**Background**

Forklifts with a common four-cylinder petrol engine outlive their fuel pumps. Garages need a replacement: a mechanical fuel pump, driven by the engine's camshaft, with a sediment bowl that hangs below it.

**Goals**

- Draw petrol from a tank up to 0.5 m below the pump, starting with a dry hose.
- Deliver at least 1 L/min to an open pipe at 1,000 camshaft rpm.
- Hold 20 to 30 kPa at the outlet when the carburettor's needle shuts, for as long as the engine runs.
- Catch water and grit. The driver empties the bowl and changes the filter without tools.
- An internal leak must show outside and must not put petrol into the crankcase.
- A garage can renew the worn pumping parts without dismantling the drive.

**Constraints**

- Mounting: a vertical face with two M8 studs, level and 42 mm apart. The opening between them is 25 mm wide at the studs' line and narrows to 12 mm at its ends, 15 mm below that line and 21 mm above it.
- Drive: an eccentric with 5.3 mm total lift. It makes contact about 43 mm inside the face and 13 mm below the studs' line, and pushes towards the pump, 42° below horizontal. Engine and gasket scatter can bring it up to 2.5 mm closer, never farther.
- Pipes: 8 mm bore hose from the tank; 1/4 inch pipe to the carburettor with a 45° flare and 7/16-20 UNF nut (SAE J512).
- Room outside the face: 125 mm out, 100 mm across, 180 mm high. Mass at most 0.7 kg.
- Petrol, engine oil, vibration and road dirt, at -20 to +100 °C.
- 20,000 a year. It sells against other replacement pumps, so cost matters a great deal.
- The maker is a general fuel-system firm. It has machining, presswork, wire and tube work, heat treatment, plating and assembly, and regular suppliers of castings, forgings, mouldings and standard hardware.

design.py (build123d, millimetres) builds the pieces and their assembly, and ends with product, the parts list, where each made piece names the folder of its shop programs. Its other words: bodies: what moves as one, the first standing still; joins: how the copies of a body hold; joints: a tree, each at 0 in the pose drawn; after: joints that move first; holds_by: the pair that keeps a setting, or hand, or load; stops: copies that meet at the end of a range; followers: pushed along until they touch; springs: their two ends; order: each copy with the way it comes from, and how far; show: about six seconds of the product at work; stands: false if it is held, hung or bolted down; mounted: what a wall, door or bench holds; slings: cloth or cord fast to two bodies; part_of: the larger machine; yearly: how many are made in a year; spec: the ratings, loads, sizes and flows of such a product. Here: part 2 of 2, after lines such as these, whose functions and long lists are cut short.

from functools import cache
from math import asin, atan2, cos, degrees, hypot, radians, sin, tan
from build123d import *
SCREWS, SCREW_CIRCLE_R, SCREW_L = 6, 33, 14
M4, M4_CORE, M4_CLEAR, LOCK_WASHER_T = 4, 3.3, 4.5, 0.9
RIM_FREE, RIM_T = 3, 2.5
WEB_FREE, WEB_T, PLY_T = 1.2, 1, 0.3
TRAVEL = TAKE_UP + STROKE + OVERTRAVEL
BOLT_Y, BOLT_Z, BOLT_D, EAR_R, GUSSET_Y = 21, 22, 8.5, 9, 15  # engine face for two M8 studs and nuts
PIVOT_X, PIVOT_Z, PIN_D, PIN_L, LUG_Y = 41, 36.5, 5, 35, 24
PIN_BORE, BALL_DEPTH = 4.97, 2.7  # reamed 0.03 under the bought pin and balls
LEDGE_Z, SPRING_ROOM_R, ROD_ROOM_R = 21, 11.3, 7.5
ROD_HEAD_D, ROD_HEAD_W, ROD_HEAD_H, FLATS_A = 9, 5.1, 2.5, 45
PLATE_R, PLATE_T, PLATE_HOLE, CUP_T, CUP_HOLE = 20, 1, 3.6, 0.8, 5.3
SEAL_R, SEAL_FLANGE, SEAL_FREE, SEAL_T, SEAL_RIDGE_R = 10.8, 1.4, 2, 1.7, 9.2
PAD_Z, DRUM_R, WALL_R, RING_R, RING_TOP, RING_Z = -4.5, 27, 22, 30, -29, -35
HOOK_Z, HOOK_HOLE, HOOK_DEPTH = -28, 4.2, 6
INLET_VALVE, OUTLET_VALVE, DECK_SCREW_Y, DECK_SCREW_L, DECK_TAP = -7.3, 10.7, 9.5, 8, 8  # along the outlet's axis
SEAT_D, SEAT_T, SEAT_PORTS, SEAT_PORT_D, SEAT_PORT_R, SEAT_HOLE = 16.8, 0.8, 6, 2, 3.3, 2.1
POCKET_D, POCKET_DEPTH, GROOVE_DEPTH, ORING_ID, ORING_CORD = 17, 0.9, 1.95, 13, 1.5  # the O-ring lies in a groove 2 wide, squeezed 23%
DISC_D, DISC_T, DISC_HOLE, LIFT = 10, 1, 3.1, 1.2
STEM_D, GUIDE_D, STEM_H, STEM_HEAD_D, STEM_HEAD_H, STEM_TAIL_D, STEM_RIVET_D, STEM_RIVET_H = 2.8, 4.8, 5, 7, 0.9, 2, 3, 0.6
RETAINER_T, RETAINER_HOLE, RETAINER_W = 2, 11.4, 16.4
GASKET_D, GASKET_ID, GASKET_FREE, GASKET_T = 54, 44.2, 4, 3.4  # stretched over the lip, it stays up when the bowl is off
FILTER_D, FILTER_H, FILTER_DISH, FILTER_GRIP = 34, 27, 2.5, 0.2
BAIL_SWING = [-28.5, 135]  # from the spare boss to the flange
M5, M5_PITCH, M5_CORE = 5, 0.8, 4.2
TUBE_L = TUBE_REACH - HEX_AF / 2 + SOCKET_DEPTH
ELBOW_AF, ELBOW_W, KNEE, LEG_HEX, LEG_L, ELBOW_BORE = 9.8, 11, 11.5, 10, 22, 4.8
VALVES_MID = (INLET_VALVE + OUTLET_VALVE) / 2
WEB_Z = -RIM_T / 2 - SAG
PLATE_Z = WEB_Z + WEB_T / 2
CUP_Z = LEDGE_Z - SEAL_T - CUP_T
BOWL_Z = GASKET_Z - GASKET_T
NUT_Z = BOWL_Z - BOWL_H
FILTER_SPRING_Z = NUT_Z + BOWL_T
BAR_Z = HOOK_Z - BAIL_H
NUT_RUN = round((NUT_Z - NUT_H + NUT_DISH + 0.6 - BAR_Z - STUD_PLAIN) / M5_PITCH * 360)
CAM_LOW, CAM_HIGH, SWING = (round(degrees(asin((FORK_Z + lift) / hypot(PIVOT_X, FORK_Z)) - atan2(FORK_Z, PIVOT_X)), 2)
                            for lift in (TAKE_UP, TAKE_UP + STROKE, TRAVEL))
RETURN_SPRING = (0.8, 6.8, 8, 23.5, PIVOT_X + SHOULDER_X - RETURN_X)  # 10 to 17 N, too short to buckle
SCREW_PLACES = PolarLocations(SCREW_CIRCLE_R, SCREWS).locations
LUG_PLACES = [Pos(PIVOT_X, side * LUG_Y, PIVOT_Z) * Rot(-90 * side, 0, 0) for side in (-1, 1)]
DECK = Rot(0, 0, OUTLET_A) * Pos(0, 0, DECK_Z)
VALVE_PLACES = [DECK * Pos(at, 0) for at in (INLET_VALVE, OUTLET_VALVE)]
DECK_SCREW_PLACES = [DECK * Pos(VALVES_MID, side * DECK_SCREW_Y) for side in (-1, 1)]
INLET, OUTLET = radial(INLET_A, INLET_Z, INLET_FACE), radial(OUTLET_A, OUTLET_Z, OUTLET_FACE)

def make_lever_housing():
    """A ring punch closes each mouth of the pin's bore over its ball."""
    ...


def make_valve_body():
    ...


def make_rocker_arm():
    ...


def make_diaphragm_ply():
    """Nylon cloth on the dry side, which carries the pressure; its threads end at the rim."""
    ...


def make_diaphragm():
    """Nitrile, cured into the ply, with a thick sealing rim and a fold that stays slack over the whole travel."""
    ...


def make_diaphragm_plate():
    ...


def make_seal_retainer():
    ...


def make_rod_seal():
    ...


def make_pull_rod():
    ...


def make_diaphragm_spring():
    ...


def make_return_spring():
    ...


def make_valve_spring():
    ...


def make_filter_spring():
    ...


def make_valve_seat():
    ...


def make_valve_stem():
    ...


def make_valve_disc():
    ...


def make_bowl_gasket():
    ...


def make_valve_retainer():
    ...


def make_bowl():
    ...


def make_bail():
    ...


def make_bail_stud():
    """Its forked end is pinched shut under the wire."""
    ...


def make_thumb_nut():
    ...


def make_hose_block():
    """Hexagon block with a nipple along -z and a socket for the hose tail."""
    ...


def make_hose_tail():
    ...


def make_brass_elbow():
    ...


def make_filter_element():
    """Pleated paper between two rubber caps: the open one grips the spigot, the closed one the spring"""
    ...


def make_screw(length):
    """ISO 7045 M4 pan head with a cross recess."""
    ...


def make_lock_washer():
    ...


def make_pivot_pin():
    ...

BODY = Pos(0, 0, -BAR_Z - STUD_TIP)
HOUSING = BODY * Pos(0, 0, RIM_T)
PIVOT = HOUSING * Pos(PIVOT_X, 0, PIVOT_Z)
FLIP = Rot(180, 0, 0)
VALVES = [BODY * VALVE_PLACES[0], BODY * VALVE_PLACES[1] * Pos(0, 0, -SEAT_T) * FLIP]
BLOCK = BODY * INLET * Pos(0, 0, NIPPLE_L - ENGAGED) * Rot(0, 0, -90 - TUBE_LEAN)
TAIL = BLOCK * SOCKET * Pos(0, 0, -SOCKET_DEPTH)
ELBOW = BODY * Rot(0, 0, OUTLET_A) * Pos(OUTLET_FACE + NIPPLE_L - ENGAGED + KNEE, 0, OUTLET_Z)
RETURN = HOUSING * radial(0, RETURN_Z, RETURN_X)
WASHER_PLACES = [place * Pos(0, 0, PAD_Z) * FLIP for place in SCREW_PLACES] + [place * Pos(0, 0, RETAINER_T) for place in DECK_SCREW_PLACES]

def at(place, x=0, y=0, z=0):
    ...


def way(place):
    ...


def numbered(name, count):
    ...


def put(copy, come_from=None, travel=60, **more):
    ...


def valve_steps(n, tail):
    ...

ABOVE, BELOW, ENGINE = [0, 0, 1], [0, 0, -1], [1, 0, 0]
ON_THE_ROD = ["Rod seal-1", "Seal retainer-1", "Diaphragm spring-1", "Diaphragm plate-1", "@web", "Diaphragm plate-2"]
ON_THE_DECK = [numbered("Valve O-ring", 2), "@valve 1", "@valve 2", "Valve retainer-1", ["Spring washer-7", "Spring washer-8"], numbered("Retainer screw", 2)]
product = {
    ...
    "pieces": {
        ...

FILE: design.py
        "Filter element": {"bought": f"pleated paper fuel filter element {FILTER_D} x {FILTER_H} with nitrile end caps", "material": "paper and rubber NBR",
                           "finish": "#d9b25a paper", "grams": 8},
    },
    "bodies": {
        "frame": ["Lever housing-1"],
        "arm": ["Rocker arm-1"],
        "rod": ["Pull rod-1", *numbered("Diaphragm plate", 2)],
        "inlet disc": ["Valve disc-1"],
        "outlet disc": ["Valve disc-2"],
        "bail": ["Bail-1", "Bail stud-1"],
        "nut": ["Thumb nut-1"],
    },

    "joins": [
        ["Pivot pin-1", "Lever housing-1", "press"],
        *[["Lever housing-1", ball, "stake"] for ball in numbered("Ball plug", 2)],  # pressed in, then staked
        ["Pull rod-1", "Diaphragm plate-2", "stake"],
        ["Diaphragm-1", "Diaphragm ply-1", "overmould"],
        *[[f"Valve stem-{n}", f"Valve seat-{n}", "stake"] for n in (1, 2)],
        ["Hose tail-1", "Hose block-1", "braze"],
        *[[elbow, "Valve body-1", "glue"] for elbow in ("Hose block-1", "Brass elbow-1")],  # the sealant in their wedged taper threads
        ["Bail stud-1", "Bail-1", "stake"],
    ],
    "joints": [
        {"name": "arm", "type": "hinge", "on": "frame", "moves": "arm", "at": at(PIVOT), "axis": [0, 1, 0], "range": [0, SWING]},
        {"name": "rod", "type": "slide", "on": "frame", "moves": "rod", "at": at(HOUSING, z=LEDGE_Z), "axis": ABOVE, "range": [0, TRAVEL]},
        {"name": "inlet valve", "type": "slide", "on": "frame", "moves": "inlet disc", "at": at(VALVES[0]), "axis": ABOVE, "range": [0, LIFT],
         "holds_by": "load"},
        {"name": "outlet valve", "type": "slide", "on": "frame", "moves": "outlet disc", "at": at(VALVES[1]), "axis": BELOW, "range": [0, LIFT],
         "holds_by": "load"},
        {"name": "bail", "type": "hinge", "on": "frame", "moves": "bail", "at": at(BODY, z=HOOK_Z), "axis": ENGINE, "range": BAIL_SWING,
         "after": {"nut": NUT_RUN}, "holds_by": "hand"},
        # With the bail swung aside the nut can also be run off the stud's top
        {"name": "nut", "type": "screw", "on": "bail", "moves": "nut", "at": at(BODY, z=NUT_Z), "axis": BELOW, "pitch": M5_PITCH, "range": [0, NUT_RUN]},
    ],
    "stops": [
        {"joint": "arm", "at": 0, "between": ["Rocker arm-1", "Lever housing-1"]},
        {"joint": "arm", "at": SWING, "between": ["Rocker arm-1", "Lever housing-1"]},
        *[{"joint": joint, "at": end, "between": [f"Valve disc-{n}", f"{stop}-{n}"]} for n, joint in ((1, "inlet valve"), (2, "outlet valve"))
          for end, stop in ((0, "Valve seat"), (LIFT, "Valve stem"))],
        *[{"joint": "bail", "at": end, "between": ["Bail-1", "Valve body-1"]} for end in BAIL_SWING],
        {"joint": "nut", "at": 0, "between": ["Thumb nut-1", "Bowl-1"]},
        {"joint": "nut", "at": NUT_RUN, "between": ["Thumb nut-1", "Bail stud-1"]},
    ],
    "followers": [{"joint": "rod", "between": ["Pull rod-1", "Rocker arm-1"], "toward": -1}],
    "slings": [[copy, "frame", "rod"] for copy in ("Diaphragm-1", "Diaphragm ply-1")],  # clamped at rim and centre, it rolls in its fold and is never taut
    "springs": [
        {"copy": "Diaphragm spring-1", "from": ["rod", at(HOUSING, z=PLATE_Z + PLATE_T)], "to": ["frame", at(HOUSING, z=CUP_Z)]},
        {"copy": "Return spring-1", "from": ["frame", at(RETURN)], "to": ["arm", at(RETURN, z=RETURN_SPRING[4])]},
        *[{"copy": f"Valve spring-{n}", "from": [disc, at(valve, z=DISC_T)], "to": ["frame", at(valve, z=STEM_H)]}
          for n, disc, valve in zip((1, 2), ("inlet disc", "outlet disc"), VALVES)],
    ],
    "order": [
        put("Lever housing-1"),
        put("Return spring-1", ENGINE),
        put("Rocker arm-1", ENGINE),
        put("Pivot pin-1", [0, -1, 0]),  # a shouldered punch sets the depth of pin and balls
        put("Ball plug-1", [0, -1, 0], 10),
        put("Ball plug-2", [0, 1, 0], 10),
        {"group": "web", "steps": [put("Diaphragm ply-1"), put("Diaphragm-1", in_place="poured")]},
        {"group": "diaphragm", "steps": [put("Pull rod-1"), *[put(copy, BELOW) for copy in ON_THE_ROD]]},  # riveted with the T square to two holes
        put("@diaphragm", BELOW, turn={"at": at(HOUSING), "axis": ABOVE, "angle": 90}),
        valve_steps(1, BELOW),
        valve_steps(2, ABOVE),
        {"group": "valve body", "steps": [put("Valve body-1"), *[put(copy, ABOVE, 30) for copy in ON_THE_DECK]]},
        put("@valve body", BELOW),
        *[put(f"{name}-{k + 1}", path=[[0, 0, -drop], at(Rot(0, 0, 360 * k / SCREWS), x=30)])
          for name, drop in (("Spring washer", 1), ("Flange screw", SCREW_L + 0.3)) for k in range(SCREWS)],
        {"group": "hose elbow", "steps": [put("Hose block-1"), put("Hose tail-1", way(TAIL), 15)]},
        put("@hose elbow", way(INLET), 30),
        put("Brass elbow-1", way(OUTLET), 30),
        *[put(copy, BELOW) for copy in ("Bowl gasket-1", "Filter element-1", "Filter spring-1", "Bowl-1")],
        {"group": "bail", "steps": [put("Bail-1"), put("Bail stud-1", ABOVE, 15), put("Thumb nut-1", ABOVE, 15)]},
        put("@bail", [0, 1, 0]),  # its legs are spread 6 mm each, and the hooks spring into their holes
    ],
    "spec": {
        "size": [165, 89, 160],
        "grams": 537,
        "use": "vehicle",
        "celsius": [-20, 100],
        "mates": [["Lever housing-1", f"holes {2 * BOLT_Y}"], ["Valve body-1", "Rp1/8"], ["Hose block-1", "R1/8"], ["Brass elbow-1", "R1/8"], ["Brass elbow-1", "7/16-20"]],
        # The arm lifts 49 N of spring and diaphragm, and 61 N of suction, which is 90 N at the cam; the camshaft could give far more
        "loads": [{"in": "Valve body-1", "bar": 0.3}, {"joint": "arm", "newton_metres": 4.9}, {"joint": "nut", "newton_metres": 1}],
        "work": [{"drive": "arm", "by": "motor", "out": "rod", "travel": TRAVEL, "newtons": 61, "rated": 20000}],
        "flows": [{"of": "petrol", "bar": 0.3, "in": at(TAIL, z=TUBE_L - 8), "out": at(ELBOW, z=LEG_L - 8), "bore": 4,
                   "open": {"inlet valve": LIFT, "outlet valve": LIFT}, "shut": {"inlet valve": 0, "outlet valve": 0}}],
    },
    "show": [
        *[{"move": move, "seconds": 0.6} for move in ({"arm": CAM_HIGH, "inlet valve": LIFT, "outlet valve": 0},
                                                      {"arm": CAM_LOW, "inlet valve": 0, "outlet valve": LIFT}) * 3],
        {"move": {"nut": NUT_RUN, "outlet valve": 0}, "seconds": 1},
        {"move": {"bail": 60}, "seconds": 0.7},
        {"move": {"bail": 0}, "seconds": 0.7},
        {"move": {"nut": 0}, "seconds": 1},
    ],
}

if __name__ == "__main__":
    plate, seat, stem, disc, valve_spring = make_diaphragm_plate(), make_valve_seat(), make_valve_stem(), make_valve_disc(), make_valve_spring()
    flange_screw, retainer_screw, lock_washer = make_screw(SCREW_L), make_screw(DECK_SCREW_L), make_lock_washer()
    ball, oring = Sphere(PIN_D / 2), Torus((ORING_ID + ORING_CORD) / 2, ORING_CORD / 2)
    assembly = Compound(children=[
        HOUSING * make_lever_housing(),  # Lever housing-1
        BODY * make_valve_body(),  # Valve body-1
        PIVOT * make_rocker_arm(),  # Rocker arm-1
        PIVOT * Rot(90, 0, 0) * make_pivot_pin(),  # Pivot pin-1
        *[HOUSING * lug * Pos(0, 0, -BALL_DEPTH) * ball for lug in LUG_PLACES],  # Ball plug
        RETURN * make_return_spring(),  # Return spring-1
        HOUSING * Pos(0, 0, PLATE_Z + PLATE_T) * Rot(0, 0, -FLATS_A) * make_pull_rod(),  # Pull rod-1
        HOUSING * Pos(0, 0, -RIM_T / 2) * make_diaphragm(),  # Diaphragm-1
        HOUSING * Pos(0, 0, -RIM_T / 2) * make_diaphragm_ply(),  # Diaphragm ply-1
        *[HOUSING * Pos(0, 0, WEB_Z) * Rot(turn, 0, 0) * Pos(0, 0, WEB_T / 2) * plate for turn in (0, 180)],  # Diaphragm plate
        HOUSING * Pos(0, 0, PLATE_Z + PLATE_T) * make_diaphragm_spring(),  # Diaphragm spring-1
        HOUSING * Pos(0, 0, CUP_Z) * make_seal_retainer(),  # Seal retainer-1
        HOUSING * Pos(0, 0, LEDGE_Z - SEAL_T) * make_rod_seal(),  # Rod seal-1
        *[valve * seat for valve in VALVES],  # Valve seat
        *[valve * stem for valve in VALVES],  # Valve stem
        *[valve * disc for valve in VALVES],  # Valve disc
        *[valve * Pos(0, 0, DISC_T) * valve_spring for valve in VALVES],  # Valve spring
        *[BODY * place * Pos(0, 0, -(GROOVE_DEPTH + SEAT_T) / 2) * oring for place in VALVE_PLACES],  # Valve O-ring
        BODY * DECK * Pos(VALVES_MID, 0) * make_valve_retainer(),  # Valve retainer-1
        *[BODY * place * Pos(0, 0, RETAINER_T + LOCK_WASHER_T) * retainer_screw for place in DECK_SCREW_PLACES],  # Retainer screw
        *[BODY * place * lock_washer for place in WASHER_PLACES],  # Spring washer
        *[BODY * place * Pos(0, 0, PAD_Z - LOCK_WASHER_T) * FLIP * flange_screw for place in SCREW_PLACES],  # Flange screw
        BLOCK * make_hose_block(),  # Hose block-1
        TAIL * make_hose_tail(),  # Hose tail-1
        ELBOW * make_brass_elbow(),  # Brass elbow-1
        BODY * Pos(0, 0, BOWL_Z - (GASKET_FREE - GASKET_T) / 2) * make_bowl_gasket(),  # Bowl gasket-1
        BODY * Pos(0, 0, RING_Z) * make_filter_element(),  # Filter element-1
        BODY * Pos(0, 0, FILTER_SPRING_Z) * make_filter_spring(),  # Filter spring-1
        BODY * Pos(0, 0, BOWL_Z) * make_bowl(),  # Bowl-1
        BODY * Pos(0, 0, HOOK_Z) * make_bail(),  # Bail-1
        BODY * Pos(0, 0, BAR_Z) * make_bail_stud(),  # Bail stud-1
        BODY * Pos(0, 0, NUT_Z) * Rot(0, 0, 15) * make_thumb_nut(),  # Thumb nut-1
    ])
